**Background**

A site-security service watches depots, pipelines and storage yards. Its guards need a quadcopter with a steady zoom camera that travels in a van and can keep watch from the air. The maker is a small drone workshop. It can't lay up carbon composite, and its printer takes pieces up to 400 mm long.

**Goals**

- Hover for 33 minutes on a 43.2 V nominal supply, drawing about 900 W.
- Take off at 8 kg, and give 45 N of thrust from each rotor.
- Turn the camera endlessly to any heading, with a view from straight down to 30° above the horizon, at 100°/s. The picture must stay level while the aircraft banks up to 40°.
- Be ready to fly from its transport state without tools.
- Let a guard change the battery outdoors with one hand tool and no loose plugs.
- Cut all four rotor drives with one button.
- Know its heading beside steel tanks and masts.

**Constraints**

- Volume: 30 a year.
- Transport space: 950 × 950 mm on the floor, 720 mm high.
- Camera: the service's zoom block, 48 × 56 × 84 mm, 230 g, 12 V, with four M2 threads in its base.
- Charger: 50.4 V, 13 A.
- Tether: some watches use a data tether. Its plug is round, shell size 10, with six contacts. Its 2.5 mm strain cord must pull on the aircraft's vertical centre line.
- Environment: dust and passing showers.

## Design

**What the hover time asks for**

The charger's 50.4 V means twelve lithium cells in series, at 4.2 V each. Three 4.5 Ah cells in parallel give 36 × 3.6 × 4.5 = 583 Wh and weigh 36 × 70 g = 2.5 kg. With 15% left in the pack, 496 Wh at 900 W lasts 0.55 h. Two in parallel would save 0.84 kg, but would last only about 25 minutes.

I estimate 9.2 kg all up, so each rotor hovers at 22.6 N. A 636 mm propeller does that at 2,400 rpm and 0.7 N m, which is 176 W at the shaft and 704 W for four. At about 80% efficiency that is 880 W, and the radios, camera, sensors, lamps and fan take 18 W. The autopilot and the gimbal drives come on top. With 500 mm propellers the total would be about 1,140 W, and the flight would end after 26 minutes.

**Four fixed arms, folding blades**

The motors stand 530 mm from the centre. Neighbouring propellers then clear each other by 113 mm. With blades open the aircraft is 1,386 mm square, too wide for the van. Folding arms would solve that, but would put a hinge where bending is greatest. Folding only the blades inward along the arms brings it to 837 mm, so the arms stay rigid.

The camera needs the space below, so the battery goes on top of the hub.

**Carrying 45 N to the hub**

Full thrust bends the arm by 45 × (530 − 129) = 18 N m where it leaves its root collar. A printed nylon tube, 55 mm across with a 2.5 mm wall, would give about 4 mm at the motor. A bought carbon tube of 32 × 29 mm would give 0.5 mm if it ran all the way, at 18,045 × 16 / 16,753 = 17 MPa. It ends at 443 mm, and the printed end adds some movement.

So the tube carries the load, and a PA12 shell round it is a fairing with a skin of 1.2 mm. The shell would be 459 mm long, beyond the printer, so a separate tip is bonded on.

Each tube is bonded 30 mm deep into a 6061 collar, turned and milled. The collars stand between two laser-cut 6061 decks, 2 mm thick and 58 mm apart. The decks take the bending as push and pull: 45 × (530 − 103) / 58 = 331 N.

**Rotors**

A bought outrunner of 160 rpm/V gives 0.06 N m/A. The controller's limit of 23 A yields 1.4 N m, which makes 45 N at 3,400 rpm. Hovering takes 0.7 of the rated 0.8 N m.

Each blade turns on a steel bush between a milled hub and a laser-cut cap. At full speed it pulls 0.034 × 356² × 0.126 = 543 N, or 11 MPa on the bush. A squeezed O-ring gives 85 N mm of friction against 33 from the blade's weight, so a folded blade stays put.

**A camera that turns without end**

Geared servos would bring backlash into a zoomed picture. Three equal direct drives of 0.16 N m, 0.3 at peak, turn pan, roll and tilt. Pan is the hardest case. About 1 kg at a mean radius of 80 mm, brought to 120°/s in 0.1 s, needs 1 × 0.08² × 21 = 0.13 N m. Roll and tilt move less mass, closer to their axes.

Each drive has two preloaded 10 × 19 × 5 bearings, 15 mm apart, and a hollow shaft for the leads. A slip ring passes the pan leads. The roll axis rises 30° to the rear. Yoke and camera stand 7.5 mm toward the idler side, which balances them on that axis without a weight.

The gimbal hangs from a printed spider on four rubber dampers. An aramid loop through each one takes the load if the rubber tears.

**Legs and the tether's anchor**

Each leg is three aluminium tubes of 6 × 1 mm, bonded into printed sockets and feet. The longest free length, 220 mm, buckles at π² × 69,000 × 51 / 220² = 718 N. A 3 g landing on a single tube would put 313 N along it. A routed laminate X plate ties the feet together.

The strain cord must pull on the centre line. If it were tied to the hub, it would foul the turning camera. I anchor it below the camera, on a disc on eight dampers above the X plate. The price is a hidden patch straight down. The data socket hangs under the nose, outside the circle that the gimbal sweeps.

**A battery that lifts off**

The tray's pilot finds the upper deck's opening before the contacts of a blind-mate plug meet. A printed floor, glued under that opening and 0.5 mm below the pilot, closes the hub while the battery is off. Two clamps overlap the tray's toes by 5.5 mm and slide back 6.5 mm once their four M4 screws are slackened. Loose straps and a flying plug would be lighter, but leave the guard a loose plug to handle.

The battery module has a foam gasket, filtered vents, a fan and four drains. Two satellite antennas 260 mm apart give the heading, because the supply leads swamp a compass in flight.

**Making thirty a year**

That volume doesn't justify moulds. Housings, brackets and gimbal links are sintered from PA12, which allows ribs, bosses and cable ways in one piece, but asks for openings to let the powder out. Metal plates are laser-cut, bearing seats are turned, and collars, risers and propeller hubs are milled. Motors, blades, spars, bearings, cells, dampers, slip ring and radios are bought.

**Cables, assembly and service**

Supply and signal leads pass through holes in the collars beside the spars. Spare loops let each controller come out of its arm. Two gimbal leads hang slack as far as a clip on the spider, so that they don't pass on the airframe's shaking.

The legs are bonded first. Each arm is finished on the bench, where a driver reaches all round its root, and then screwed to the lower deck. Boards, upper deck and battery module follow, then the gimbal. Its supply lead plugs into the power board; to reach that plug, the battery comes off and the upper deck is unscrewed and lifted, because the floor closes the way from above. Propellers go on last.

**Check against the brief**

- **33 minutes, 900 W:** to be tested. The sums give 0.55 h with no margin, and without the autopilot and the gimbal drives. Their draw has to be worked out before release, and mass must come off to make up for it.
- **43.2 V supply and charger:** met, with twelve cells in series. The charger's 13 A is 4.3 A a cell, under 1C, and its socket has two 13 A contacts a pole.
- **8 kg:** missed, at an estimated 9.2 kg. Aluminium and nylon stand where moulded carbon would be lighter. Nothing cheap saves 1.2 kg; does the buyer accept that?
- **45 N a rotor:** to be tested. The sums give it, at twice the hovering thrust, but 1.4 N m is above the motor's rated 0.8, so it is for short bursts only.
- **Endless pan, 100°/s:** met, at 120°/s.
- **View:** missed in part. The tilt runs from 120° down to 50° up, but the disc hides about 24° round straight down, legs and arms cross the picture at the four diagonals, and above about 18° up the turning blades cross it over most headings. In a 40° bank the tilt reaches only 50 − 40 = 10° up on the low side. The disc must lift off for watches without a tether, and the X plate under it needs an open middle, whose strength has to be worked out. Will the buyer accept the rest, with the cord's anchor still in the way on tethered watches?
- **Level picture at 40° of bank:** met. The roll axis rises 30°, so 45° of roll would level a bank of only asin(sin 45° × cos 30°) = 38° when the camera looks ahead. The roll needs asin(sin 40° / cos 30°) = 48°. It turns 50° each way, which levels asin(sin 50° × cos 30°) = 41.6°, and the yoke still clears the pan arm by about 6 mm.
- **Transport space:** met, at 837 × 837 × 645 mm with the folded blades pointing inward; nothing locks the rotors there, so a red hook-and-loop strap, 20 × 400 mm, goes round each arm and its blades. The four straps travel with the aircraft, but aren't in the model yet.
- **Ready without tools:** met; the straps come off and the blades swing out by hand.
- **Battery change:** met, with one hexagon key and no loose plug. Without the floor under the deck's opening, a shower could get into the hub meanwhile. The floor holds 102 × 102 × 8.5 mm = 88 ml, and a shower of 10 mm an hour brings 9 ml in five minutes. The guard wipes floor and plug dry before the next battery goes on.
- **One button:** met; it opens the main switch that feeds every drive. Turning blades surround it, so a guarded switch on the radio control must be set to stop all four rotors too; the model doesn't show it yet.
- **Heading beside steel:** to be tested.
- **Dust and showers:** to be tested. The motors are open. The gimbal's seams have no gaskets, so its boards are varnished before they go in, with their plugs masked.
- **Camera block:** met; it has 86.8 × 71.8 × 92.8 mm of room in its case, gets 12 V and sits on its four M2 threads.
- **Tether:** the socket has shell size 10 and six pins, but also a key of its own; how is the buyer's plug keyed? A 3 mm ferrule leads the cord on the centre line. The pull that the disc bears is to be tested.
- **30 a year and the workshop's limits:** met. No carbon is laid up, and the longest print is 380 mm.

One weak spot remains in the arms. I estimate their first modes near 50 and 55 Hz. Hovering, at 40 Hz, stays below them, but the rotors meet them near full thrust, at 57 Hz. That needs a vibration test before full thrust is used. Stiffer arms would weigh more and come near the 2 × 40 = 80 Hz at which the two blades pass them in hover, so each rotor is instead balanced with its blades on before that test. If the arms still shake, the spar must change, and its new size be worked out.

**Open points**

- The disc that lifts off and the X plate's open middle still have to be worked out; the model that follows doesn't have them.
- Its release waits for these two changes, the four straps, the guarded switch, the hover sum, the arms' vibration test and the buyer's answers; the other tests must follow before delivery.

design.py (build123d, millimetres) builds the pieces and their assembly, and ends with product, the parts list, where each made piece names the folder of its shop programs. Its other words: bodies: what moves as one, the first standing still; joins: how the copies of a body hold; joints: a tree, each at 0 in the pose drawn; stops: copies that meet at the end of a range; cables: drawn only; order: each copy with the way it comes from, and how far; show: about six seconds of the product at work; yearly: how many are made in a year; spec: the ratings, loads, sizes and flows of such a product; drives: what moves each axis; tools: tool points with their payload; balances: it walks, flies, swims or balances. Part 1 of 4:

FILE: design.py
"""Surveillance quadcopter with folding propellers, a battery module and a three-axis camera gimbal."""

import functools
import math

from build123d import *


# ---- Airframe
ARM_ANGLES = (-45, 45, 135, 225)  # front right, rear right, rear left, front left
MOTOR_R = 530
HUB_Z, HUB_H, DECK_T = 353, 58, 2
ARM_Z = HUB_Z + HUB_H / 2
MODULE_Z = HUB_Z + HUB_H + DECK_T
GLUE_GAP = 0.3
CLEAR = {2: 2.4, 2.2: 2.5, 2.5: 2.9, 2.9: 3.3, 3: 3.4, 4: 4.5}
TAP_DRILL = {2: 1.6, 2.5: 2.05, 3: 2.5, 4: 3.3}
PILOT = {2.2: 1.7, 2.9: 2.3}

# ---- Landing gear: x runs outward along a leg's diagonal, z from the floor
FOOT_R, PAD_D, PAD_TOP_D, PAD_H, FOOT_TOP = 270, 40, 37, 17, 34
FOOT_SOLE = [(235, 29), (242, 32), (286, 21)]
FOOT_CROWN = [(235, 29), (242, 31), (280, 19)]
FOOT_SCREWS = [(243, -24), (243, 24)]
ROD_D, ROD_WALL, OUTER_ROD_L, INNER_ROD_L, ROD_TOP = 6, 1, 368, 376, 346
LEG_TOP, LEG_TOP_R, LEG_FOOT_R = 332, 112, 273.5
LEG_DEPTH, LEG_HALF, LEG_TAPER = 27, 17.5, 0.6
SPACER_T, HIGH_SPACER_Z, LOW_SPACER_Z = 4, 224, 173
SOCKET_FROM, SOCKET_TO, SOCKET_WALL = 36, 85, 2
SOCKET_SCREWS, SOCKET_SCREW_Z, CLINCH_HOLE = [(62, 0), (85, 0)], 336, 5.4
XPLATE_Z, XPLATE_T, XPLATE_END, XPLATE_NOTCH = 25, 2.5, 250, 65
XPLATE_EDGE = [(62, 37), (140, 14.5), (211, 32), (XPLATE_END, 30)]
DISC_D, DISC_T, DISC_GAP, DAMPER_R, DAMPER_NECK, DISC_HOLE_R = 121, 2, 16, 48, 10, 21
DISC_Z = XPLATE_Z + XPLATE_T + DISC_GAP
CORD_SCREW = (-6, -12)
FERRULE_D, FERRULE_H, FERRULE_M, FERRULE_L, FERRULE_BORE = 10, 4, 6, 8, 3
RECEIVER_Z, RECEIVER_SIZE, RECEIVER_SCREWS = 245, (48, 84, 16), [(0, -9), (0, 9)]

# ---- Hub: z from the top of the lower deck
COLLAR_R, COLLAR_T, COLLAR_CHAMFER, COLLAR_WAY = 98, 10, 7, 50
NECK_D, SPIGOT_D, SPIGOT_L = 54, 51.8, 12
COLLAR_WAYS = [(11, 19, -67.5), (8.5, 20, -22.5), (5.5, 21.6, 22.5)]  # diameter, radius and angle of the holes on each side of the spar
COLLAR_SCREWS = [(COLLAR_R + COLLAR_T / 2, -17), (COLLAR_R + COLLAR_T / 2, 17)]
COLLAR_THREAD, COLLAR_DRILL = 7.5, 10
DECK_SIDE, DECK_SIDE_HALF, DECK_OPENING, HUB_WALL = 112, 30, 102, 1.6
DECK_FLOOR_T, DECK_FLOOR_EDGE, DECK_FLOOR_GAP = 1, 2.5, 0.5
DECK_FRONT = (COLLAR_R + COLLAR_T + HUB_H / 2) / math.sqrt(2)
DECK_CORNER = (COLLAR_R + COLLAR_T - HUB_H / 2) / math.sqrt(2)
WING_END, WING_HALF, CLAMP_XS, CLAMP_TRAVEL = 141, 16, (117, 129), 6.5
CLAMP_FROM, CLAMP_H, CLAMP_GRIP_H, CLAMP_GRIP_L, CLAMP_HALF = 100.5, 8.5, 10, 9, 12
CLAMP_PAD, CLAMP_PAD_SQUEEZED = (5, 22, 2), 1.5  # about 100 N on each toe
STACK_HALF, STANDOFF_H, BOBBIN_H, BOARD_T = 30, 10, 22, 1.6
POWER_BOARD, AUTOPILOT_BOARD = 96, 70
MODEM_AT, MODEM_SIZE, MODEM_SCREWS, MODEM_PILLAR = (0, 72), (66, 36, 18), [(-24, 0), (24, 0)], 10
LOOP_AT, GROMMET_SEAT, GROMMET_BORE = (-100, 8), 10, 7
RANGER_AT, RANGER_SIZE, RANGER_SCREWS = (98, 0), (26, 42, 11), [(0, -17), (0, 17)]
RANGER_LEAN, RANGER_DROP, WEDGE_FLOOR, WEDGE_SCREWS = 18, 6.5, 2.5, [(-7, -9), (-7, 9)]  # the beam leans outward, past the circle that the pan arm sweeps
DECK_GROMMETS, GROMMET_LIP = [MODEM_AT, LOOP_AT, RANGER_AT], 14
PLUG_AT, PLUG_D, PLUG_END = (-92, -18), 12, 34
NOSE_HALF, NOSE_TOP, NOSE_STEP, NOSE_FACE, NOSE_CHIN = 53, 51, 20, 104, 107
TONGUE_HALF, TONGUE_Z, TONGUE_L, GUIDE_L, SLIDE_GAP, LEAD_IN = 30, (8, 44), 48, 46, 0.25, 1
SNOUT_HALF, SNOUT_FRONT, SNOUT_BOTTOM, SNOUT_SOCKET = 20, 155, -42, 138  # the tether hangs outside the circle that the pan arm sweeps
SOCKET_HALF, SOCKET_FLANGE = 9.15, 2  # shell size 10: screws on a square of 18.3
LATCH_Z, LATCH_L, LATCH_TIP, LATCH_T, LATCH_FACE = 62, 20, 3.5, 4, 104.5
LATCH_RAMP, LATCH_RING_Z, LATCH_RING_H = 1.8, 2.8, 1.9  # an O-ring of 2.5, squeezed, presses with about 45 N: some 8 N at the tip turn the latch
LATCH_WASHER = (9, 3.2, 0.8)  # ISO 7093 M3
LATCH_BUSH = (4.5, 3.2, LATCH_RING_Z + LATCH_RING_H)  # the screw is drawn tight on it
BRACKET_T, BRACKET_PAD, BRACKET_SCREWS = 2.5, 7, [(x, 54.7) for x in (-46, -37, -14, 14, 37, 46)]

# ---- Arm: x from the middle of the aircraft, z from the arm's axis
ARM_ROOT, ARM_ROUND, ARM_END, ARM_D = 117, 135, 576, 55
ARM_WALL, ARM_SKIN, ROOT_WALL = 2.5, 1.2, 1.5  # beyond the spar, round it, and on the collar
# The spar carries the motor, and the printed shell round it is a fairing
SPAR_D, SPAR_BORE, SPAR_Z, SPAR_FROM, SPAR_TO, SPAR_SEAT = 32, 29, 4.5, 98.5, 443, 32.2
BULKHEAD_FROM, BULKHEAD_TO, BULKHEAD_UNDER, BULKHEAD_WAYS = 420, 445, -13.2, [(-11.5, -16), (11.5, -16)]
ARM_SEAT, BELLY, WHIP_SEAT = 4, -25, -29
# x, half width, ridge, upper crease, lower crease, bottom, half ridge, half bottom, ridge radius
ARM_ROWS = [(152, 27, 28.5, 8, -20, -28.5, 10, 17, 9), (175, 27, 29, 8, -22, WHIP_SEAT, 9, 19, 9), (240, 26.5, 28.5, 7, -21.5, WHIP_SEAT, 9, 18, 9),
            (334, 25.5, 27.5, 6, -18, BELLY, 8.5, 17, 9), (446, 24.5, 25, 4.5, -17, BELLY, 8, 16, 9),
            (484, 23, ARM_SEAT, 1, -18, BELLY, 19, 15, 3), (ARM_END, 14.5, ARM_SEAT, 1, -20, -24.5, 11.5, 10, 3)]
ARM_JOINT, ARM_LAP, LAP_WALL = ARM_ROWS[-2][0], 12.5, 1.6
ROOT_SCREW_X, ROOT_SCREW_N, ROOT_THREAD, ROOT_DRILL, WHIP_X, WHIP_HOLE = 124, 8, 6.5, 16, 214, 6.5
WHIP_LEAN, WHIP_TURNS = 19.5, (0, -45)
SMA_D, SMA_PITCH, SMA_FLATS, SMA_NUT_H, SMA_OUT = 6.35, 0.706, 8, 1.6, 8  # SMA bulkhead, thread 1/4-36
LEAD_AT, LEAD_SLOPE, LEAD_D, LEAD_SEAT_D, LEAD_SEAT_L = (464, 0, 16.5), 38, 10, 13, 8
MOTOR_PLUG_L, MOTOR_SOCKET_L, MOTOR_PLUG_NOSE = 8, 13, (7.5, 7)
ESC_X, POD_L, POD_TOP, POD_BOTTOM, POD_SCREW_X, POD_BOSS_H = 392, 115, -15, -29, 51, 6.5
POD_FROM, POD_TO, POD_SCREWS = ESC_X - POD_L / 2, ESC_X + POD_L / 2, [(ESC_X - POD_SCREW_X, 0), (ESC_X + POD_SCREW_X, 0)]
ESC_SIZE, ESC_SCREWS, ESC_PAD_T = (78, 26), [(-35, 0), (35, 0)], 0.5
SINK_L, SINK_W, SINK_T, SINK_TONGUE, SINK_GROOVES, SINK_PITCH, SINK_GROOVE = 80, 40, 4.5, (92, 24, 1.5), 5, 8, (3, 2.5)
RISER_D, RISER_H, RISER_STEP_D, RISER_TOP, RISER_EARS, RISER_EAR_T = 68, 18, 42, 23, (86, 22), 4
RISER_ROOM, RISER_UPPER_ROOM = (65, 16), (39.5, 19.5)
RISER_SCREWS = [(x, y) for x in (-38.5, 38.5) for y in (-5.5, 5.5)]
TIP_INSERT, TIP_INSERT_DEPTH = (85, 18, 5), ARM_WALL + GLUE_GAP / 2 + LAP_WALL
CAP_T, LAMP_Z, LAMP_D, CAP_SCREW_X, CAP_SCREW_Z = 2, -14, 8, 556, -24.4

# ---- Rotor
MOTOR_D, MOTOR_RIM, MOTOR_CAN_TOP, MOTOR_H, MOTOR_SEAT = 67, 8, 24, 32, 34
MOTOR_BOLT_R, PROP_BOLT_R, PROP_PILOT = 16, 6, 4  # 6007 outrunner: four M4 on 32, two M3 on 12
MOTOR_BEARING_ZS = (2, 19)
PIVOT_X, PROP_HUB_W, PROP_HUB_T, PROP_CAP_T, STOP_HALF, PROP_SCREW_Z, PROP_HEAD_HOLE = 26, 22, 6.4, 3, 12, 6, 6
PROP_FLUTE, PROP_FLUTE_AT = 6, (6.8, 8)
BUSH_D, BUSH_BORE, BLADE_WASHER_D, BLADE_WASHER_T, EYE_D, EYE_T = 6, 4.2, 18, 0.5, 27, 8
BLADE_RING_H = 1.8  # an O-ring of 2.5, squeezed, presses each blade with about 75 N: 85 N mm of friction against 33 from its weight
PROP_GAP = BLADE_RING_H + EYE_T + 2 * BLADE_WASHER_T
PIVOT_WASHER = (12, 4.3, 1)  # ISO 7093 M4
BLADE_FOLD, ROTOR_POSES = 92.5, (6, 3.5, 4, -8)
# x from the pivot, chord, thickness, pitch, height, droop
BLADE_ROWS = [(15, 23, 6.4, 0, 0, 0), (30, 31, 6, 19, -2, 0), (56, 43, 5, 23, -3.5, 0), (110, 47, 4, 18, -2, 0), (170, 39, 3, 14, 0.5, 0),
              (230, 29, 2.2, 11, 3, 0), (274, 21, 1.8, 8, 4.5, 0)]
WINGLET_ROWS = [BLADE_ROWS[-1], (282, 19, 1.7, 8, 3.6, 20), (288, 17, 1.5, 6, -0.5, 50), (292, 12, 1.2, 4, -7.5, 68)]

# ---- Battery module: the tray's z from the upper deck, the housing's from the tray's rim
PLINTH = [(100, 20, 8), (26, 96, 8)]
PLINTH_H, RIM_H, RIM_OUT, LIP_H, TRAY_WALL, LEDGE_T = 12, 16, 3, 12, 2, 3
TOE_END, TOE_H, TOE_RIB_Y, RIB_T = 106, 4, 14, 2.4
TOE_RIB = [(88, 2), (99, 2), (99, 13), (113.5, 13), (113.5, 26), (100, 26), (88, 12)]
TRAY_PILOT_H, DRAIN_D, DRAIN_X = 8, 3, 25
# Blind-mate connector between the upper deck and the tray, in the pack's axes
DOCK_AT, DOCK_BODY, DOCK_NOSE, DOCK_SCREWS, DOCK_FLANGE = (-28, 76.3), (32, 11), (28, 7, 9), [(-19.5, 0), (19.5, 0)], (45, 11, 4)
DOCK_POST_H, DOCK_TOP, DOCK_UNDER, DOCK_POLES = 10, 15, 7, {"plus": -10, "minus": -3, "satellite": 11, "battery": 6}
SLANT, SLANT_FROM, HOUSING_HALF, HOUSING_NOSE = 40, (38, 87), 117, (34, 104)
HOUSING_H, HOUSING_WALL, HOUSING_EDGE, GASKET_T, GASKET_GROOVE = 128, 1.6, 10, 3, 2.2
RIM_SCREWS = [(25, 6.5), (69, 6.5)]
RIM_HOLE = 3.6  # ISO 273 coarse for M3, for the scatter between two prints
KEYS, KEY_D, KEY_H = [(-31, -95), (31, -95)], 7, 14  # at the nose only, so that the housing fits one way round
HOOD = [(-108, 72, 0), (-150, 72, 4), (-156, 79, 4), (-141, 126.5, 9), (-108, 126.5, 0)]
HOOD_HALF, HOOD_EDGE, HOOD_SOCKET = 19, 3.5, -134
VENT_AT, VENT_SIZE, VENT_T, VENT_SLOTS, VENT_PITCH = (-41, 93), (68, 50), 3, 9, 4
VENT_SCREWS = [(x, y) for x in (-16, 0, 16) for y in (-22, 22)] + [(x, y) for x in (-30.5, 30.5) for y in (-10, 10)]
FAN, FAN_T, FAN_HALF, FAN_SCREW_Z, FAN_PAD, FILTER = 40, 10, 16, -3.5, 8, (52, 36, 2)  # 40 mm fan, four M3 on a square of 32
OUTLET_Z, OUTLET_SIZE, OUTLET_SCREWS, OUTLET_FILTER = 82.5, (28, 42), [(0, -17.5), (0, 17.5)], (24, 28, 2)
PANEL = [(5, 106, 2), (22, 76, 2), (73, 76, 2), (78, 106, 2)]
PANEL_H, FILM_T, BUTTON_AT, BUTTON_D = 2.5, 0.5, (26.5, 88), 12
PANEL_LAMPS = [(x, 101) for x in (14, 19.5, 25, 30.5)] + [(68, 100), (68, 93.5)]
LIGHT_PIPE_D, LAMP_ROOM = 2.9, 1.5
PANEL_BOARD, PANEL_POSTS, PANEL_POST_H, PANEL_SCREW_Z, PANEL_NUT_HOLE = (8, 76, 76, 107), [(43, 82), (56, 101)], 7, 0.9, 4.2
LUG_X, LUG_L, LUG_H = 43, 30, 11
ROOF_RIB_XS, ROOF_RIB_H, STRUT_BOLTS, STRUT_BOSS_H = (LUG_X - 10, LUG_X + 10), 14, [(-14, 31), (14, 31)], 12
POD_Y, POD_Z, POD_D, POD_H, POD_NECK, POD_NECK_TOP, POD_FLOOR, POD_SINK = 130, 111, 83, 26, 40, 40, 3, 2.5
STRUT_HALF, STRUT_H, STRUT_OUT, POD_SCREWS_X, ANTENNA_BOLT_R, POD_SPOT_Z = 22, 19, 20, 31, 10, 31
CELL_D, CELL_L, CELL_PITCH, CELL_ROWS, HOLDER_H = 21.5, 70.2, 22.8, 6, 7  # 21700 cells in their sleeves
CELL_CAP_D, CELL_CAP_H, HOLDER_LIP_D = 10, 0.8, 12
PACK_HALF = CELL_PITCH * (CELL_ROWS - 1) / 2 + 12.2
BUS_T, PLATE_T, BUS_EDGE, BUS_TAB, FOAM_T, FOAM_SQUEEZED = 0.5, 0.3, 6, 15, 3, 2  # the wide plates are thinner than bridge and terminals
SENSE_X, SENSE_Y, SENSE_HALF = 72, 8, 2  # the tab for each sense wire
CELL_Z = TRAY_WALL + FOAM_SQUEEZED + PLATE_T
LID_Z, LID_T, LID_POST_H = CELL_Z + CELL_L + BUS_T + FOAM_SQUEEZED, 2, 8
COLUMN_D = 9
COLUMN_R = PACK_HALF + 0.4 + COLUMN_D / 2
BATTERY_BOARD_AT, BATTERY_BOARD, BATTERY_BOARD_HALF = (-24, 0), (64, 120), (28, 36)
GNSS_AT, GNSS_SIZE, GNSS_SCREWS = (40, 0), (40, 60, 12), [(0, -34), (0, 34)]

# ---- Gimbal: from the point where its three axes cross
CAMERA_Z, PAN_POSE, TILT_POSE, ROLL_SLOPE = 180, 4, 6, 30
PAN_SEAT, ROLL_SEAT, TILT_SEAT = 132, 105, 62
CAMERA_X = 7.5  # yoke and camera stand so far toward the idler that they balance on the roll axis without a weight
# One direct drive: z from the face that its base stands on
DRIVE_D, DRIVE_L, DRIVE_FACE, BASE_D, BASE_T, BASE_H = 54, 28, 26, 46, 4, 22.5
STATOR_D, STATOR_BORE, STATOR_Z, STATOR_H, STATOR_SHOULDER = 46, 24, 11.5, 6, 26
MAGNET_D, MAGNET_BORE, MAGNET_Z, MAGNET_H = 52, 47, 10.5, 8
SKIRT_Z, BELL_ROOF, BELL_TOP, BELL_BOSS = 5, 24, 25.5, 32
BEARING_D, BEARING_BORE, BEARING_W, BEARING_ZS, BEARING_LIP = 19, 10, 5, (1, 16), 17
SHAFT_END, SHAFT_BORE, SHAFT_SEAT, SHAFT_PRESS, SHAFT_HEAD, SHAFT_PITCH = -4, 6.5, 12, 0.04, 14, 0.75
NUT_D, NUT_NOSE, NUT_FLATS, NUT_FLAT_H = 14, 12.8, 13, 1.5
BASE_BOLT_R, BELL_BOLT_R, ENCODER_BOLT_R, LEAD_HOLE = 20.5, 11.5, 15, 4
SEAT_T, SEAT_SCREW_Z, SEAT_POCKET, LINK_WALL, ENCODER_Z = 11, -10, (36, 9), 2.5, -6.5
SPIDER_D, SPIDER_W, SPIDER_END_Z, SPIDER_T, SLIP_RING_Z, SLIP_RING_SCREWS = 58, 12, 297.5, 2.5, 15.5, [(0, -9), (0, 9)]
SLIP_FLANGE_D, SLIP_ROTOR_D, SLIP_SLEEVE = 24, 5, (7, 5, 6)  # the sleeve turns the rotor, and gives where shaft and capsule are out of line
SADDLE_X, SADDLE_Z, SADDLE_HALF, LOOP_D = -58, -13, 8.2, 6  # the clip that keeps the two leads above the pan arm
HANGER_R, HANGER_GAP, HANGER_NECK = 109, 12, 7
PAN_ARM_HALF, PAN_ARM_FRONT, PAN_ARM_UNDER, PAN_BACK_HALF, PAN_BACK_T, PAN_WALL = 32, 32, 88, 36, 18, 1.6
PAN_BEAM_W, PAN_RIB_H, PAN_RIB_X, POWDER_HOLE, POWDER_HOLE_AT = 40, 6, 18.5, 6, (113, -22)
COVER_T, COVER_BACK, COVER_SCREWS, COVER_BOSS_H, COVER_SCREW_Z = 2, 62, [(-27, 56), (27, 56)], 4, 6
COVER_TAB_FACE, COVER_TAB_Z = PAN_ARM_FRONT - 2.5, 7.5
GIMBAL_BOARD_Y, GIMBAL_BOARD_Z, GIMBAL_BOARD_HALF, GIMBAL_BOARD_HOLE = 16, 99, (19.5, 36.5), 10
GIMBAL_BOARD = [(28, -40, 3), (28, 33, 2), (22.5, 33, 2), (22.5, 40, 2)]
YOKE_HALF, YOKE_BACK, YOKE_BEND, YOKE_D, YOKE_BORE, YOKE_BAND, YOKE_BOSS_H = 72.5, 72, 32, 14, 9.5, (15.2, 27, 32), 7.5
CASE_LEFT, CASE_RIGHT, CASE_SPLIT, CASE_DEPTH, CASE_H, CASE_WALL = -36, 54, 4, 96, 75, 1.6
CASE_LUGS, CASE_LUG_HALF, CASE_CORNER, CASE_SCALLOP = (-5, 11), (44, 33.5), 13, (14, 18, 5.5)
WINDOW_D, WINDOW_T, BEZEL_D, BEZEL_H, CARD_COVER_AT = 50, 1.5, 56, 1, (40, 10)
ZOOM_HALF, ZOOM_SCREWS = (24, 28), [(x, y) for x in (-15, 15) for y in (-18, 28)]
VIDEO_AT, VIDEO_SCREWS, GYRO_AT, GYRO_BOARD, GYRO_SCREWS, SIDE_POST_H = (16, 0), [(-14, -14), (14, 14)], (-25, 0), (24, 40), [(0, -16), (0, 16)], 9
IDLER_X, IDLER_D, IDLER_L, IDLER_BEARING, IDLER_LIP, IDLER_BOLT_R, IDLER_NECK = 57.5, 32, 12, (4, 13, 5), 1.5, 12.5, (20, 3)
TILT_RANGE, ROLL_RANGE = (-120, 50), 50
STOP_PIN_D, STOP_PIN_L, STOP_PIN_R, STOP_PIN_ANGLE, STOP_LUG_D, STOP_LUG_R, STOP_H, STOP_LEAD = 3, 12, 13, -49, 5, 13.7, 3, 21
CORD_D, CORD_LOOP = 1.2, 10

# ---- Twelve cells in series, and what one motor draws from them at full power
PACK_VOLTS, MOTOR_AMPS = 43.2, 14

# ---- Where the plugs and solder pads lie on each board
POWER_PLUGS = {"battery": (-42, 10), "gimbal": (-42, -14), "modem": (0, 43), "autopilot": (42, 0)}
MOTOR_PLUG_R, SIGNAL_PLUG_R, XT60_PITCH, XT30_PITCH, PLUG_H, XH_PLUG_H = 56, 24, 7.2, 5, 4, 7
AUTOPILOT_PLUGS = {"power": (31, -10), "satellite": (31, 13), "range": (16, -31), "tether": (0, -31), "gimbal": (-31, -13), "receiver": (-31, 12), "battery": (-13, 31), "modem": (11, 31)}
ESC_PADS = {"plus": (-35.5, 8.5), "minus": (-35.5, -8.5), "A": (13, 0), "B": (20, 0), "C": (27, 0), "signal": (-28, 0), "lamp": (35, 8.8)}
BATTERY_PADS = {"pack plus": (-22, -53), "pack minus": (19, -53), "out plus": (-10, 53), "out minus": (10, 53), "cells": (-27, -12), "charger": (-24, 48), "thermistor": (-27, 8),
                "fan": (-27, 20), "button": (-2, -40), "panel": (-15, -40), "data": (1.5, 40)}
BATTERY_LEADS, BATTERY_LEAD_HOLE = [BATTERY_PADS[f"{end} {pole}"] for end in ("pack", "out") for pole in ("plus", "minus")], 2.8
PANEL_PLUG, GYRO_PLUG = (58, 84), (0, 8)
SLIP_RING_PLUGS = {"pan motor": (10, -16), "supply": (-10, -16), "link": (0, -25.5), "pan encoder": (4.5, -7), "video": (-4.5, -7)}
GIMBAL_PLUGS = {"roll": (-9, 36), "tilt motor": (3.5, 36.5), "tilt encoder": (11.5, 37.5), "camera video": (0, 28), "gyro": (8.5, 28), "camera supply": (16, 28)}


# ---- Patterns and features

CENTRE = [(0, 0)]


def polar(r, angle):
    return r * math.cos(math.radians(angle)), r * math.sin(math.radians(angle))


def ring(r, count, start=0):
    return [polar(r, start + 360 * k / count) for k in range(count)]


def corners(x, y):
    return [(x, y), (-x, y), (-x, -y), (x, -y)]


def turn(points, angle):
    c, s = polar(1, angle)
    return [(x * c - y * s, x * s + y * c) for x, y in points]


def shifted(points, by):
    return [(x + by[0], y + by[1]) for x, y in points]


def on_diagonals(points):
    return [p for angle in ARM_ANGLES for p in turn(points, angle)]


def both_sides(half):
    """A closed outline from its upper half, mirrored about x."""
    return [(p[0], -p[1], *p[2:]) for p in half] + half[::-1]


def four_sides(quarter):
    """A closed outline from its first quarter, mirrored about x and y."""
    upper = quarter + [(-p[0], *p[1:]) for p in quarter[::-1]]
    return upper + [(p[0], -p[1], *p[2:]) for p in upper[::-1]]


def corner_ways(points):
    """Each corner of an anticlockwise outline with its radius, its way in and its way out."""
    spots = [Vector(*p[:2]) for p in points]
    for k, p in enumerate(spots):
        yield p, (*points[k], 0)[2], (p - spots[k - 1]).normalized(), (spots[(k + 1) % len(spots)] - p).normalized()


def inset(points, by):
    """The outline moved inward, its corner radii with it."""
    moved = []
    for p, r, a, b in corner_ways(points):
        q = p + Vector(-a.Y - b.Y, a.X + b.X) * (by / (1 + a.dot(b)))
        moved.append((q.X, q.Y, max(r - math.copysign(1, a.cross(b).Z) * by, 0.6) if r else 0))
    return moved


def rim(points):
    """The wire through corners (x, y, radius)."""
    bends = []
    for p, r, a, b in corner_ways(points):
        leg = r * math.tan(math.radians(a.get_angle(b)) / 2)
        bends.append((p - a * leg, a, p + b * leg))
    edges = []
    for (start, way, end), (following, _, _) in zip(bends, bends[1:] + bends[:1]):
        if start != end:
            edges.append(Edge.make_tangent_arc(start, way, end))
        edges.append(Edge.make_line(end, following))
    return Wire(edges)


def rectangle(x0, x1, y0, y1, r=0):
    return [(x0, y0, r), (x1, y0, r), (x1, y1, r), (x0, y1, r)]


def centred(w, h, r=0, at=(0, 0)):
    return rectangle(at[0] - w / 2, at[0] + w / 2, at[1] - h / 2, at[1] + h / 2, r)


def prism(points, z0, z1, on=Plane.XY, mode=Mode.ADD):
    extrude(on.offset(z0) * Face(rim(points)), z1 - z0, dir=on.z_dir, mode=mode)


def pocket(points, z0, z1, on=Plane.XY):
    prism(points, z0, z1, on, Mode.SUBTRACT)


def barrel(d, z0, z1, at=CENTRE, on=Plane.XY, mode=Mode.ADD):
    with Locations(*[on.location * Pos(x, y, (z0 + z1) / 2) for x, y in at]):
        Cylinder(d / 2, abs(z1 - z0), mode=mode)


def bore(d, z0, z1, at=CENTRE, on=Plane.XY):
    barrel(d, z0, z1, at, on, Mode.SUBTRACT)


def tapped(m, z, thread, drilled, at=CENTRE, on=Plane.XY):
    """A blind thread that runs down from z, with its core hole."""
    bore(m, z - thread, z, at, on)
    bore(TAP_DRILL[m], z - drilled, z, at, on)


def turned(profile, mode=Mode.ADD):
    """A body of revolution about z from corners (radius, z)."""
    revolve(Plane.XZ * Face(rim(profile)), Axis.Z, mode=mode)


def lathe_profile(outside, inside):
    """A ring's section from its outside and its bore, both (diameter, z) with z rising."""
    return [(d / 2, z) for d, z in outside + inside[::-1]]


def rounded_prism(points, z0, z1, edge, on=Plane.XY, both=False):
    """A prism with the edges of its top, or of both ends, rounded."""
    with BuildPart() as body:
        prism(points, z0, z1)
        levels = body.edges().group_by(Axis.Z)
        fillet(levels[-1] + levels[0] if both else levels[-1], edge)
    return on.location * body.part


def lead_in(points, z, size, on=Plane.XY):
    """Chamfers the mouth, at z, of a pocket that lies below it."""
    loft([on.offset(z - size) * Face(rim(points)), on.offset(z) * Face(rim(inset(points, -size)))], ruled=True, mode=Mode.SUBTRACT)


def spun(angle):
    return Plane.XY.rotated((0, 0, angle))


def facing(origin, normal, x=(1, 0, 0)):
    return Plane(origin, x_dir=x, z_dir=normal)


def downward(z):
    """A level face that looks down; its y runs against the product's."""
    return facing((0, 0, z), (0, 0, -1))


# ---- Screws and other standard parts

HEADS = {"ISO4762": {2: (3.8, 2), 2.5: (4.5, 2.5), 3: (5.5, 3), 4: (7, 4)}, "ISO7380": {2.5: (4.7, 1.4), 3: (5.7, 1.65), 4: (7.6, 2.2)},
         "ISO7045": {3: (5.6, 2.4), 4: (8, 3.1)}, "TAPPING": {2.2: (4.2, 1.8), 2.9: (5.5, 2.4)}}
SOCKETS = {2: 1.5, 2.5: 1.5, 3: 2, 4: 2.5}


@functools.cache
def make_screw(name):
    standard, size = name.split()
    d, length = map(float, size.lstrip("M").split("x"))
    head, high = HEADS[standard][d]
    crown, shoulder = {"ISO4762": (0.46, 0.9), "ISO7380": (0.26, 0.3)}.get(standard, (0.32, 0.55))
    point = (0.1 * d, 0.8 * d) if standard == "TAPPING" else (0.38 * d, 0.12 * d)
    with BuildPart() as screw:
        turned([(0, -length), (point[0], -length), (d / 2, point[1] - length), (d / 2, 0), (head / 2, 0), (head / 2, shoulder * high), (crown * head, high), (0, high)])
        if standard in ("ISO4762", "ISO7380"):
            pocket(ring(SOCKETS[d] / math.sqrt(3), 6), 0.4 * high, high)
        else:
            for angle in (0, 90):
                pocket(centred(0.5 * head, 0.12 * head), 0.4 * high, high, spun(angle))
    return screw.part


@functools.cache
def make_ring(outside, inside, high):
    """A washer, a bearing's ring, an insert or a standoff, standing on z = 0."""
    with BuildPart() as part:
        barrel(outside, 0, high)
        bore(inside, 0, high)
    return part.part


def make_pin(d, length):
    with BuildPart() as pin:
        turned([(0, 0), (d / 2 - 0.3, 0), (d / 2, 0.3), (d / 2, length - 0.3), (d / 2 - 0.3, length), (0, length)])
    return pin.part


def make_insert(d, length):
    with BuildPart() as insert:
        barrel(d + 1, -length, 0)
        bore(d, -length, 0)
    return insert.part


def make_nut(d, flats, hexagon, high):
    with BuildPart() as nut:
        prism(ring(flats / math.sqrt(3), 6), 0, hexagon)
        if high > hexagon:
            barrel(0.92 * flats, hexagon, high)
        bore(d, 0, high)
    return nut.part


def make_clinch_nut(d, shank, body, high):
    with BuildPart() as nut:
        turned(lathe_profile([(shank, -0.9), (shank, 0), (body, 0), (body, high)], [(d, -0.9), (d, high)]))
    return nut.part


def make_o_ring(inside, cord):
    with BuildPart() as o_ring:
        Torus((inside + cord) / 2, cord / 2)
    return o_ring.part


def make_damper(ball, gap, neck, cap, cap_h, lower, upper):
    """A hollow rubber damping ball between two plates; z = 0 is the top of the lower one."""
    with BuildPart() as damper:
        turned([(0.3 * neck, -lower - cap_h), (cap / 2, -lower - cap_h, cap_h / 2), (cap / 2, -lower), (neck / 2, -lower), (neck / 2, 0), (0.4 * ball, 0), (ball / 2, 0.3 * gap, 0.3 * gap),
                (ball / 2, 0.7 * gap, 0.3 * gap), (0.4 * ball, gap), (neck / 2, gap), (neck / 2, gap + upper), (cap / 2, gap + upper), (cap / 2, gap + upper + cap_h, cap_h / 2),
                (0.3 * neck, gap + upper + cap_h), (0.3 * neck, 0.85 * gap), (0.36 * ball, gap / 2, 0.2 * gap), (0.3 * neck, 0.15 * gap)])
    return damper.part


def make_board(size, holes, hole_d, thick=BOARD_T):
    with BuildPart() as board:
        prism(centred(*size, 3), 0, thick)
        bore(hole_d, 0, thick, holes)
    return board.part


# ---- Landing gear

def rod_point(side, z):
    """A rod's axis at height z: side 0 is the outer rod, -1 and 1 are the inner ones."""
    down = (LEG_TOP - z) / (LEG_TOP - FOOT_TOP)
    size = 1 + (LEG_TAPER - 1) * down
    return Vector(LEG_TOP_R + (LEG_FOOT_R - LEG_TOP_R) * down - abs(side) * LEG_DEPTH * size, side * LEG_HALF * size, z)


def rod_plane(side):
    """At a rod's upper end, with z down the rod."""
    return Plane(rod_point(side, ROD_TOP), z_dir=rod_point(side, 0) - rod_point(side, ROD_TOP))


def rod_holes():
    for side in (-1, 0, 1):
        bore(ROD_D + GLUE_GAP, 0, INNER_ROD_L + 10 if side else OUTER_ROD_L, on=rod_plane(side))


def make_rod(length):
    return make_ring(ROD_D, ROD_D - 2 * ROD_WALL, length)


def make_foot():
    with BuildPart() as foot:
        loft([Plane.XY.offset(z) * Face(rim(both_sides([(*p, 2.5) for p in half]))) for z, half in ((PAD_H, FOOT_SOLE), (FOOT_TOP, FOOT_CROWN))], ruled=True)
        pocket(rectangle(230, XPLATE_END, -40, 40), XPLATE_Z, XPLATE_Z + XPLATE_T + 0.3)
        bore(CLEAR[3], PAD_H, FOOT_TOP, FOOT_SCREWS)
        bore(5, PAD_H, PAD_H + 8, [(FOOT_R, 0)])
        pocket(rectangle(XPLATE_END - 12, XPLATE_END - 1, -18, 18, 3), PAD_H, XPLATE_Z - 2)
        for side in (-1, 1):
            pocket(centred(14, 6.5, 3, (XPLATE_END + 9, side * 19)), PAD_H, FOOT_TOP - 3)
        rod_holes()
    return foot.part


def make_pad():
    with BuildPart() as pad:
        turned([(6, 0), (PAD_D / 2, 0, 1.5), (PAD_TOP_D / 2, PAD_H, 1.5), (CLEAR[4] / 2, PAD_H), (CLEAR[4] / 2, PAD_H - 6), (6, PAD_H - 6)])
    return pad.part


def make_spacer(z):
    triangle = [(*tuple(rod_point(side, z + SPACER_T / 2))[:2], 0.01) for side in (0, 1, -1)]
    with BuildPart() as spacer:
        prism(inset(triangle, -6.5), z, z + SPACER_T)
        pocket([(*p[:2], 2) for p in inset(triangle, 1.5)], z, z + SPACER_T)
        rod_holes()
    return spacer.part


def make_leg_socket():
    top, eye = HUB_Z - DECK_T, SPIDER_END_Z + SPIDER_T + HANGER_GAP
    block = rectangle(SOCKET_FROM, SOCKET_TO, SOCKET_FROM, SOCKET_TO, 3)
    with BuildPart() as room:
        # Hollow under the deck, but for the bosses of screws and rods and the two ribs that join them
        prism(inset(block, SOCKET_WALL), LEG_TOP + SOCKET_WALL, top, spun(-45))
        bore(11.5, LEG_TOP, top, SOCKET_SCREWS)
        bore(11, top - 4, top, COLLAR_SCREWS)
        pocket(centred(2 * LEG_TOP_R + 20, 3), LEG_TOP, top)
        pocket(centred(3, 2 * SOCKET_TO, at=(SOCKET_SCREWS[1][0] - 3, 0)), LEG_TOP, top)
        for side in (-1, 0, 1):
            bore(ROD_D + 5, -10, 25, on=rod_plane(side))
    with BuildPart() as socket:
        prism(block, LEG_TOP, top, spun(-45))
        # A sleeve down the outer rod carries the eye for one of the gimbal's dampers.
        barrel(ROD_D + 4, 10, 45, on=rod_plane(0))
        prism(rectangle(HANGER_R - 7, HANGER_R + 20, -7, 7, 6), eye, eye + SPIDER_T)
        pocket(centred(60, 60, at=(HANGER_R, 0)), eye - 20, eye)
        add(room.part, mode=Mode.SUBTRACT)
        bore(HANGER_NECK, eye, eye + SPIDER_T, [(HANGER_R, 0)])
        bore(CLEAR[4], LEG_TOP, top, SOCKET_SCREWS)
        bore(8.2, LEG_TOP, SOCKET_SCREW_Z, SOCKET_SCREWS)
        bore(8.2, top - 2.5, top, COLLAR_SCREWS)
        for side in (-1, 0, 1):
            bore(ROD_D + GLUE_GAP, 0, 60, on=rod_plane(side))
    return socket.part


DAMPERS, DISC_HOLES, FERRULE_HOLE = ring(DAMPER_R, 8, 22.5), ring(DISC_HOLE_R, 4, 45), FERRULE_M + 0.2


def make_x_plate():
    with BuildPart() as plate:
        with BuildSketch():
            with BuildLine():
                for angle in ARM_ANGLES:
                    right, left = turn([(x, -y) for x, y in XPLATE_EDGE], angle), turn(XPLATE_EDGE, angle)
                    ThreePointArc(*right[:3])
                    Polyline(right[2], right[3], left[3], left[2])
                    ThreePointArc(*left[:3])
                    ThreePointArc(left[0], polar(XPLATE_NOTCH, angle + 45), turn(right[:1], 90)[0])
            make_face()
        extrude(amount=XPLATE_T)
        bore(CLEAR[3], 0, XPLATE_T, on_diagonals(FOOT_SCREWS))
        bore(DAMPER_NECK, 0, XPLATE_T, DAMPERS + CENTRE)
    return plate.part


def make_disc():
    with BuildPart() as disc:
        barrel(DISC_D, 0, DISC_T)
        bore(DAMPER_NECK, 0, DISC_T, DAMPERS)
        bore(CLEAR[3], 0, DISC_T, DISC_HOLES)
        bore(CLEAR[4], 0, DISC_T, [CORD_SCREW])
        bore(FERRULE_HOLE, 0, DISC_T)
    return disc.part


FERRULE_RELIEF = (FERRULE_M - 1.4, 2)
FERRULE_OUTSIDE = [(FERRULE_RELIEF[0], -FERRULE_L), (FERRULE_M, 0.7 - FERRULE_L), (FERRULE_M, 0), (FERRULE_D, 0), (FERRULE_D, FERRULE_H)]


def make_ferrule():
    """Leads the tether's strain cord through the disc to the cord screw."""
    with BuildPart() as ferrule:
        turned(lathe_profile(FERRULE_OUTSIDE, [(FERRULE_BORE, -FERRULE_L), (FERRULE_BORE, FERRULE_H)]))
        add(Pos(0, 0, -FERRULE_RELIEF[1]) * make_ring(FERRULE_D, *FERRULE_RELIEF), mode=Mode.SUBTRACT)
    return ferrule.part


def receiver_plane():
    """On the two rear rods of the rear left leg, with z away from the leg and y up between them."""
    outer, inner = rod_point(0, RECEIVER_Z), rod_point(-1, RECEIVER_Z)
    up = ((rod_point(0, LEG_TOP) + rod_point(-1, LEG_TOP)) - (outer + inner)).normalized()
    away = up.cross(inner - outer).normalized()
    away *= math.copysign(1, -away.Y)
    return Plane((outer + inner) / 2 + away * ROD_D / 2, x_dir=up.cross(away), z_dir=away)


def make_receiver():
    w, length, high = RECEIVER_SIZE
    with BuildPart() as receiver:
        add(rounded_prism(centred(w, length, 4, (8, 0)), 0, high, 2))
        bore(3, 0, 6, RECEIVER_SCREWS)
    return receiver.part


def make_receiver_clamp():
    seat = receiver_plane()
    with BuildPart() as clamp:
        prism(centred(42, 28, 3), -ROD_D - 2.5, -ROD_D / 2, seat)
        for side in (0, -1):
            bore(ROD_D, 0, OUTER_ROD_L, on=rod_plane(side))
        barrel(8, -ROD_D / 2, -0.4, RECEIVER_SCREWS, seat)
        bore(CLEAR[3], -10, 0, RECEIVER_SCREWS, seat)
    return clamp.part


# ---- Hub

DECK_QUARTER = [(DECK_SIDE, DECK_SIDE_HALF), (DECK_FRONT, DECK_CORNER), (DECK_CORNER, DECK_FRONT)]
FRONT = Plane.XZ  # x to the right, y up, z forward
STACK = corners(STACK_HALF, STACK_HALF)
SOCKET_BOLTS = corners(SOCKET_HALF, SOCKET_HALF)
NECK_END = ARM_ROOT - COLLAR_R
PACK = spun(45)
DOCK = Plane(PACK.location * Pos(*DOCK_AT))


def make_lower_deck():
    with BuildPart() as deck:
        prism(four_sides(DECK_QUARTER), 0, DECK_T)
        bore(CLEAR[4], 0, DECK_T, on_diagonals(COLLAR_SCREWS))
        bore(CLINCH_HOLE, 0, DECK_T, on_diagonals(SOCKET_SCREWS))
        bore(4.2, 0, DECK_T, STACK)
        bore(CLEAR[3], 0, DECK_T, shifted(MODEM_SCREWS, MODEM_AT) + shifted(WEDGE_SCREWS, RANGER_AT))
        bore(GROMMET_SEAT, 0, DECK_T, DECK_GROMMETS)
        bore(PLUG_D + 0.2, 0, DECK_T, [PLUG_AT])
    return deck.part


def make_upper_deck():
    with BuildPart() as deck:
        prism(four_sides([(WING_END, WING_HALF, 4), (DECK_SIDE, WING_HALF, 3), *DECK_QUARTER]), 0, DECK_T)
        pocket(centred(DECK_OPENING, DECK_OPENING, 5), 0, DECK_T)
        bore(CLEAR[4], 0, DECK_T, on_diagonals(COLLAR_SCREWS))
        # With its screws slackened, each clamp slides back off the tray's toe.
        with BuildSketch():
            with PolarLocations((sum(CLAMP_XS) + CLAMP_TRAVEL) / 2, 2):
                SlotCenterToCenter(CLAMP_XS[1] - CLAMP_XS[0] + CLAMP_TRAVEL, CLEAR[4])
        extrude(amount=DECK_T, mode=Mode.SUBTRACT)
        pocket(inset(DOCK_NOSE_PLAN, -0.2), 0, DECK_T, DOCK)
        bore(CLEAR[2.5], 0, DECK_T, DOCK_SCREWS, DOCK)
    return deck.part


def make_deck_floor():
    """Keeps a shower out of the hub while the battery is off; z = 0 is the underside of the upper deck."""
    opening, top = centred(DECK_OPENING, DECK_OPENING, 5), DECK_T - TRAY_PILOT_H - DECK_FLOOR_GAP
    with BuildPart() as floor:
        prism(inset(opening, -DECK_FLOOR_EDGE), top - DECK_FLOOR_T, 0)
        pocket(opening, top, 0)
    return floor.part


DOCK_NOSE_PLAN = centred(*DOCK_NOSE[:2], 2)


def make_dock_plug():
    """z = 0 is the top of the upper deck."""
    with BuildPart() as plug:
        prism(DOCK_NOSE_PLAN, -DECK_T, DOCK_NOSE[2])
        chamfer(plug.edges().group_by(Axis.Z)[-1], LEAD_IN)
        prism(centred(*DOCK_FLANGE[:2], 2), -DECK_T - DOCK_FLANGE[2], -DECK_T)
        prism(DOCK_NOSE_PLAN, -DOCK_UNDER, -DECK_T)
        bore(2.5, -DOCK_UNDER, -DECK_T, DOCK_SCREWS)
    return plug.part


def make_dock_socket():
    """z = 0 is the underside of the tray."""
    mouth = inset(DOCK_NOSE_PLAN, -0.1)
    with BuildPart() as socket:
        prism(centred(*DOCK_BODY, 2), 0.5, DOCK_TOP)
        prism(centred(*DOCK_FLANGE[:2], 2), DOCK_POST_H, DOCK_POST_H + 2)
        pocket(mouth, 0, DOCK_NOSE[2] + 0.5)
        lead_in(mouth, 0, LEAD_IN, downward(0.5))
        bore(CLEAR[2.5], DOCK_POST_H, DOCK_TOP, DOCK_SCREWS)
    return socket.part


COLLAR_BLOCK = four_sides([(HUB_H / 2, HUB_H / 2 - COLLAR_CHAMFER), (HUB_H / 2 - COLLAR_CHAMFER, HUB_H / 2)])
COLLAR_FACES = [facing((0, side * HUB_H / 2, COLLAR_T / 2), (0, side, 0)) for side in (-1, 1)]
COLLAR_HOLES = [(y, 0) for _, y in COLLAR_SCREWS]
COLLAR_L = NECK_END + SPIGOT_L
COLLAR_OUTSIDE = [(NECK_D, COLLAR_T), (NECK_D, NECK_END), (SPIGOT_D, NECK_END), (SPIGOT_D, COLLAR_L - 0.5), (SPIGOT_D - 1, COLLAR_L)]
COLLAR_WAY_HOLES = [(d, [polar(r, angle), polar(r, 180 - angle)]) for d, r, angle in COLLAR_WAYS]


def root_screw_plane(k, r, along):
    """Facing out from the collar's axis, which is z, at the k-th screw of the ring."""
    way = polar(1, 360 * k / ROOT_SCREW_N)
    return facing((r * way[0], r * way[1], along), (*way, 0), (0, 0, 1))


def make_collar():
    """z runs out along the arm, y up."""
    with BuildPart() as collar:
        prism(COLLAR_BLOCK, 0, COLLAR_T)
        turned(lathe_profile(COLLAR_OUTSIDE, [(0, COLLAR_T), (0, COLLAR_L)]))
        bore(SPAR_SEAT, 0, COLLAR_L, [(0, SPAR_Z)])
        for d, points in COLLAR_WAY_HOLES:
            bore(d, 0, COLLAR_L, points)
        for face in COLLAR_FACES:
            tapped(4, 0, COLLAR_THREAD, COLLAR_DRILL, COLLAR_HOLES, face)
        for k in range(ROOT_SCREW_N):
            tapped(3, 0, ROOT_THREAD, ROOT_DRILL, on=root_screw_plane(k, SPIGOT_D / 2, ROOT_SCREW_X - COLLAR_R))
    return collar.part


def hub_outline(wall):
    with BuildSketch() as plan:
        add(Face(rim(inset(four_sides(DECK_QUARTER), wall))))
        with PolarLocations(COLLAR_R - 0.2 - wall, 4, 45):
            Rectangle(30, HUB_H + 0.4 + 2 * wall, align=(Align.MIN, Align.CENTER), mode=Mode.SUBTRACT)
    return plan.sketch


def make_hub_body():
    way = inset(rectangle(-TONGUE_HALF, TONGUE_HALF, *TONGUE_Z, 4), -SLIDE_GAP)
    with BuildPart() as hub:
        extrude(hub_outline(0), HUB_H, dir=(0, 0, 1))
        extrude(hub_outline(HUB_WALL), HUB_H, dir=(0, 0, 1), mode=Mode.SUBTRACT)
        prism(inset(way, -HUB_WALL), DECK_FRONT - GUIDE_L, DECK_FRONT, FRONT)
        # Windows leave a rail at each corner of the guide.
        pocket(centred(2 * TONGUE_HALF - 12, GUIDE_L - 14, 4, (0, GUIDE_L / 2 - DECK_FRONT + 1)), 1, NOSE_TOP - 1)
        pocket(centred(GUIDE_L - 14, TONGUE_Z[1] - TONGUE_Z[0] - 12, 4, (GUIDE_L / 2 - DECK_FRONT + 1, sum(TONGUE_Z) / 2)), -TONGUE_HALF - 4, TONGUE_HALF + 4, Plane.YZ)
        prism(rectangle(-49, 49, NOSE_TOP, HUB_H), DECK_FRONT - BRACKET_PAD, DECK_FRONT, FRONT)
        pocket(way, DECK_FRONT - TONGUE_L, DECK_FRONT, FRONT)
        lead_in(way, DECK_FRONT, LEAD_IN, FRONT)
        bore(PILOT[2.2], DECK_FRONT - BRACKET_PAD, DECK_FRONT, BRACKET_SCREWS, FRONT)
        for angle in ARM_ANGLES:
            bore(COLLAR_WAY, COLLAR_R - 5, COLLAR_R, on=facing((0, 0, HUB_H / 2), (*polar(1, angle), 0), (0, 0, 1)))
    return hub.part

def make_nose_bay():
    """A drawer with the tether's data socket under its snout."""
    tongue = rectangle(-TONGUE_HALF, TONGUE_HALF, *TONGUE_Z, 4)
    face = [(-NOSE_HALF, 1, 1.5), (NOSE_HALF, 1, 1.5), (NOSE_HALF, NOSE_TOP - 6, 3), (NOSE_HALF - 6, NOSE_TOP, 3), (6 - NOSE_HALF, NOSE_TOP, 3), (-NOSE_HALF, NOSE_TOP - 6, 3)]
    snout = rectangle(-SNOUT_HALF, SNOUT_HALF, -SNOUT_FRONT, 2 - NOSE_FACE, 6)
    with BuildPart() as bay:
        add(rounded_prism(face, DECK_FRONT, NOSE_FACE, 1.2, FRONT))
        prism([(-NOSE_CHIN, 1), (2 - NOSE_FACE, 1), (2 - NOSE_FACE, NOSE_STEP + 2), (-NOSE_FACE, NOSE_STEP + 2), (-NOSE_CHIN, NOSE_STEP - 1)], 1.5 - NOSE_HALF, NOSE_HALF - 1.5, Plane.YZ)
        add(rounded_prism(snout, SNOUT_BOTTOM, NOSE_STEP - 1.5, 2.5, both=True))
        prism(tongue, DECK_FRONT - TONGUE_L, DECK_FRONT, FRONT)
        chamfer(bay.edges().group_by(Axis.Y)[-1], LEAD_IN)
        pocket(inset(tongue, HUB_WALL), DECK_FRONT - TONGUE_L, NOSE_FACE - HUB_WALL, FRONT)
        pocket(inset(snout, HUB_WALL), SNOUT_BOTTOM + 5, NOSE_STEP - 3.5)
        pocket(rectangle(-10, 10, 3, NOSE_STEP - 3.5), DECK_FRONT + 2, NOSE_CHIN, FRONT)
        bore(14.4, SNOUT_BOTTOM, SNOUT_BOTTOM + 5, [(0, -SNOUT_SOCKET)])
        bore(PILOT[2.2], SNOUT_BOTTOM, SNOUT_BOTTOM + 5, shifted(SOCKET_BOLTS, (0, -SNOUT_SOCKET)))
    return bay.part


def flange_socket():
    """Shell size 10; z = 0 is the panel's face, its mouth looks along z."""
    with BuildPart() as socket:
        prism(centred(24, 24, 3), 0, SOCKET_FLANGE)
        turned([(0, -10), (7, -10), (7, 0), (9, 0), (9, 7), (8.5, 7), (8.5, 9), (9, 9), (9, 17, 0.8), (7, 17), (7, 6), (0, 6)])
        bore(CLEAR[2.2], 0, SOCKET_FLANGE, SOCKET_BOLTS)
    return socket.part


def make_round_socket():
    """The charger's inlet: four sunk contacts."""
    with BuildPart() as socket:
        add(flange_socket())
        barrel(11, 6, 15)
        bore(1.8, 7, 15, ring(3, 4, 45))
    return socket.part


def make_data_socket():
    """Six pins and a key of its own, so that it takes no charger plug."""
    with BuildPart() as socket:
        add(flange_socket())
        barrel(1, 6, 12, ring(3.3, 6))
        prism(rectangle(5.6, 7.5, -1, 1), 6, 16)
    return socket.part


def make_latch_bracket():
    top = HUB_H + DECK_T + PLINTH_H - 2
    with BuildPart() as bracket:
        prism(four_sides([(51, 3.2, 1.5)]), 0, BRACKET_T, Plane.XY.shift_origin((0, BRACKET_SCREWS[0][1], 0)))
        prism(rectangle(-33, 33, HUB_H - 1, top, 2), 0, BRACKET_T)
        barrel(13, 0, LATCH_FACE - DECK_FRONT, [(0, LATCH_Z)])
        bore(4, 1.5, LATCH_FACE - DECK_FRONT, [(0, LATCH_Z)])
        bore(CLEAR[3], 0, 1.5, [(0, LATCH_Z)])
        bore(CLEAR[2.2], 0, BRACKET_T, BRACKET_SCREWS)
    return bracket.part


def make_latch():
    tip = -LATCH_L - LATCH_TIP
    with BuildPart() as latch:
        prism([(8.5, 6.5, 3), (-8.5, 6.5, 3), (-8, -4, 4), (-LATCH_TIP, -9, 3), (-LATCH_TIP, tip, LATCH_TIP - 0.1), (LATCH_TIP, tip, LATCH_TIP - 0.1), (LATCH_TIP, -9, 3), (8, -4, 4)], 0, LATCH_T)
        # The ramp pushes the bay home as the latch shuts.
        chamfer(latch.edges().group_by(Axis.Z)[0], LATCH_RAMP)
        prism(rectangle(-1.8, 1.8, -LATCH_L - 1.5, -6, 1.5), LATCH_T, LATCH_T + 3)
        bore(LATCH_BUSH[0] + 0.3, 0, LATCH_T)
        bore(10.4, LATCH_RING_Z, LATCH_T)
    return latch.part


def make_latch_bush():
    return make_ring(*LATCH_BUSH)


CLAMP_L = WING_END - CLAMP_FROM
CLAMP_HOLES = [(x - CLAMP_FROM, 0) for x in CLAMP_XS]
CLAMP_RELIEF, CLAMP_LIP_Z = TOE_END + 0.5 - CLAMP_FROM, TOE_H + CLAMP_PAD_SQUEEZED
CLAMP_OUTLINE = rectangle(0, CLAMP_L, -CLAMP_HALF, CLAMP_HALF, 3)


def make_module_clamp():
    with BuildPart() as clamp:
        prism(CLAMP_OUTLINE, 0, CLAMP_GRIP_H)
        pocket(rectangle(0, CLAMP_L - CLAMP_GRIP_L, -CLAMP_HALF, CLAMP_HALF), CLAMP_H, CLAMP_GRIP_H)
        pocket(rectangle(0, CLAMP_RELIEF, -CLAMP_HALF, CLAMP_HALF), 0, CLAMP_LIP_Z)
        bore(4, 0, CLAMP_GRIP_H, CLAMP_HOLES)
    return clamp.part


def make_clamp_pad():
    with BuildPart() as pad:
        prism(centred(*CLAMP_PAD[:2], 2), 0, CLAMP_PAD[2])
    return pad.part


def make_bobbin():
    """Rubber mount with an M3 stud below and an M3 hole above."""
    with BuildPart() as bobbin:
        turned([(0, -6), (1.5, -6), (1.5, 0), (3.5, 0), (3.5, 6), (2.8, BOBBIN_H / 2, 8), (3.5, BOBBIN_H - 6), (3.5, BOBBIN_H), (1.5, BOBBIN_H), (1.5, BOBBIN_H - 5.5), (0, BOBBIN_H - 5.5)])
    return bobbin.part


def make_modem():
    w, deep, high = MODEM_SIZE
    top = MODEM_PILLAR + high
    with BuildPart() as modem:
        prism(centred(w, deep, 2), MODEM_PILLAR, top)
        barrel(7, 0, MODEM_PILLAR, MODEM_SCREWS)
        for y in range(-12, 13, 6):
            pocket(centred(w, 3, at=(0, y)), top - 3, top)
        bore(3, 0, 6, MODEM_SCREWS)
    return modem.part


def make_ranger():
    w, length, high = RANGER_SIZE
    with BuildPart() as ranger:
        add(rounded_prism(centred(w, length, 3), 0, high, 2))
        bore(10, high - 2, high, [(0, -7), (0, 7)])
        bore(3, 0, 6, RANGER_SCREWS)
    return ranger.part


RANGER_SEAT = Plane(Pos(0, 0, -RANGER_DROP) * Rot(0, -RANGER_LEAN, 0))


def make_ranger_wedge():
    """z = 0 is the underside of the lower deck."""
    w, length, high = RANGER_SIZE
    with BuildPart() as wedge:
        prism(centred(w - 1, length, 3), -2 * RANGER_DROP, 0)
        split(bisect_by=RANGER_SEAT, keep=Keep.TOP)
        bore(GROMMET_BORE + 1, -2 * RANGER_DROP, 0)
        bore(GROMMET_LIP + 0.6, -1.3, 0)
        bore(PILOT[2.9], -2 * RANGER_DROP, 0, WEDGE_SCREWS)
        bore(CLEAR[3], 0, WEDGE_FLOOR, RANGER_SCREWS, RANGER_SEAT)
        bore(6.2, WEDGE_FLOOR, high, RANGER_SCREWS, RANGER_SEAT)
    return wedge.part


def make_gimbal_socket():
    with BuildPart() as socket:
        turned([(0, -8), (PLUG_D / 2, -8), (PLUG_D / 2, 0), (7.5, 0), (7.5, 5), (7, 5), (7, 18), (4.5, 18), (4.5, 8), (0, 8)])
    return socket.part


def make_gimbal_plug():
    with BuildPart() as plug:
        turned([(0, 8), (4.45, 8), (4.45, 18), (6, 18), (6, PLUG_END - 5), (4, PLUG_END), (0, PLUG_END)])
    return plug.part


# ---- Arms

def arm_row(x):
    a, b = next((a, b) for a, b in zip(ARM_ROWS, ARM_ROWS[1:]) if x <= b[0])
    return [u + (v - u) * (x - a[0]) / (b[0] - a[0]) for u, v in zip(a, b)]


def arm_outline(row, wall=0):
    _, half, ridge, upper, lower, bottom, ridge_half, bottom_half, r = row
    side = [(bottom_half, bottom, 3.2), (half, lower, 3.2), (half, upper, 3.2), (ridge_half, ridge, r)]
    return inset(side + [(-y, z, r) for y, z, r in side[::-1]], wall)


def arm_body(wall):
    """Round at the root, eight-sided along its length, falling to the flat under the motor."""
    wires = [rim(arm_outline(row, wall)) for row in ARM_ROWS[:-1]]
    round_ = Wire([Edge.make_three_point_arc(*[(edge @ t).normalized() * (ARM_D / 2 - wall) for t in (0, 0.5, 1)]) for edge in wires[0].edges()])
    return Solid.make_loft([Plane.YZ.offset(x) * wire for x, wire in zip([ARM_ROUND] + [row[0] for row in ARM_ROWS], [round_] + wires)], ruled=True)


COLLAR_SEAT = Plane.YZ.offset(COLLAR_R)
LEAD_WAY = Vector(-polar(1, LEAD_SLOPE)[0], 0, -polar(1, LEAD_SLOPE)[1])
LEAD_SEAT = facing(LEAD_AT, LEAD_WAY, (0, 1, 0))
TIP_HOLES, CAP_TONGUE_Z = shifted(RISER_SCREWS, (MOTOR_R, 0)), ARM_ROWS[-1][5] + ARM_WALL + GLUE_GAP / 2


def arm_length(x0, x1, wall):
    return Solid.make_loft([Plane.YZ.offset(x) * rim(arm_outline(arm_row(x), wall)) for x in (x0, x1)], ruled=True)
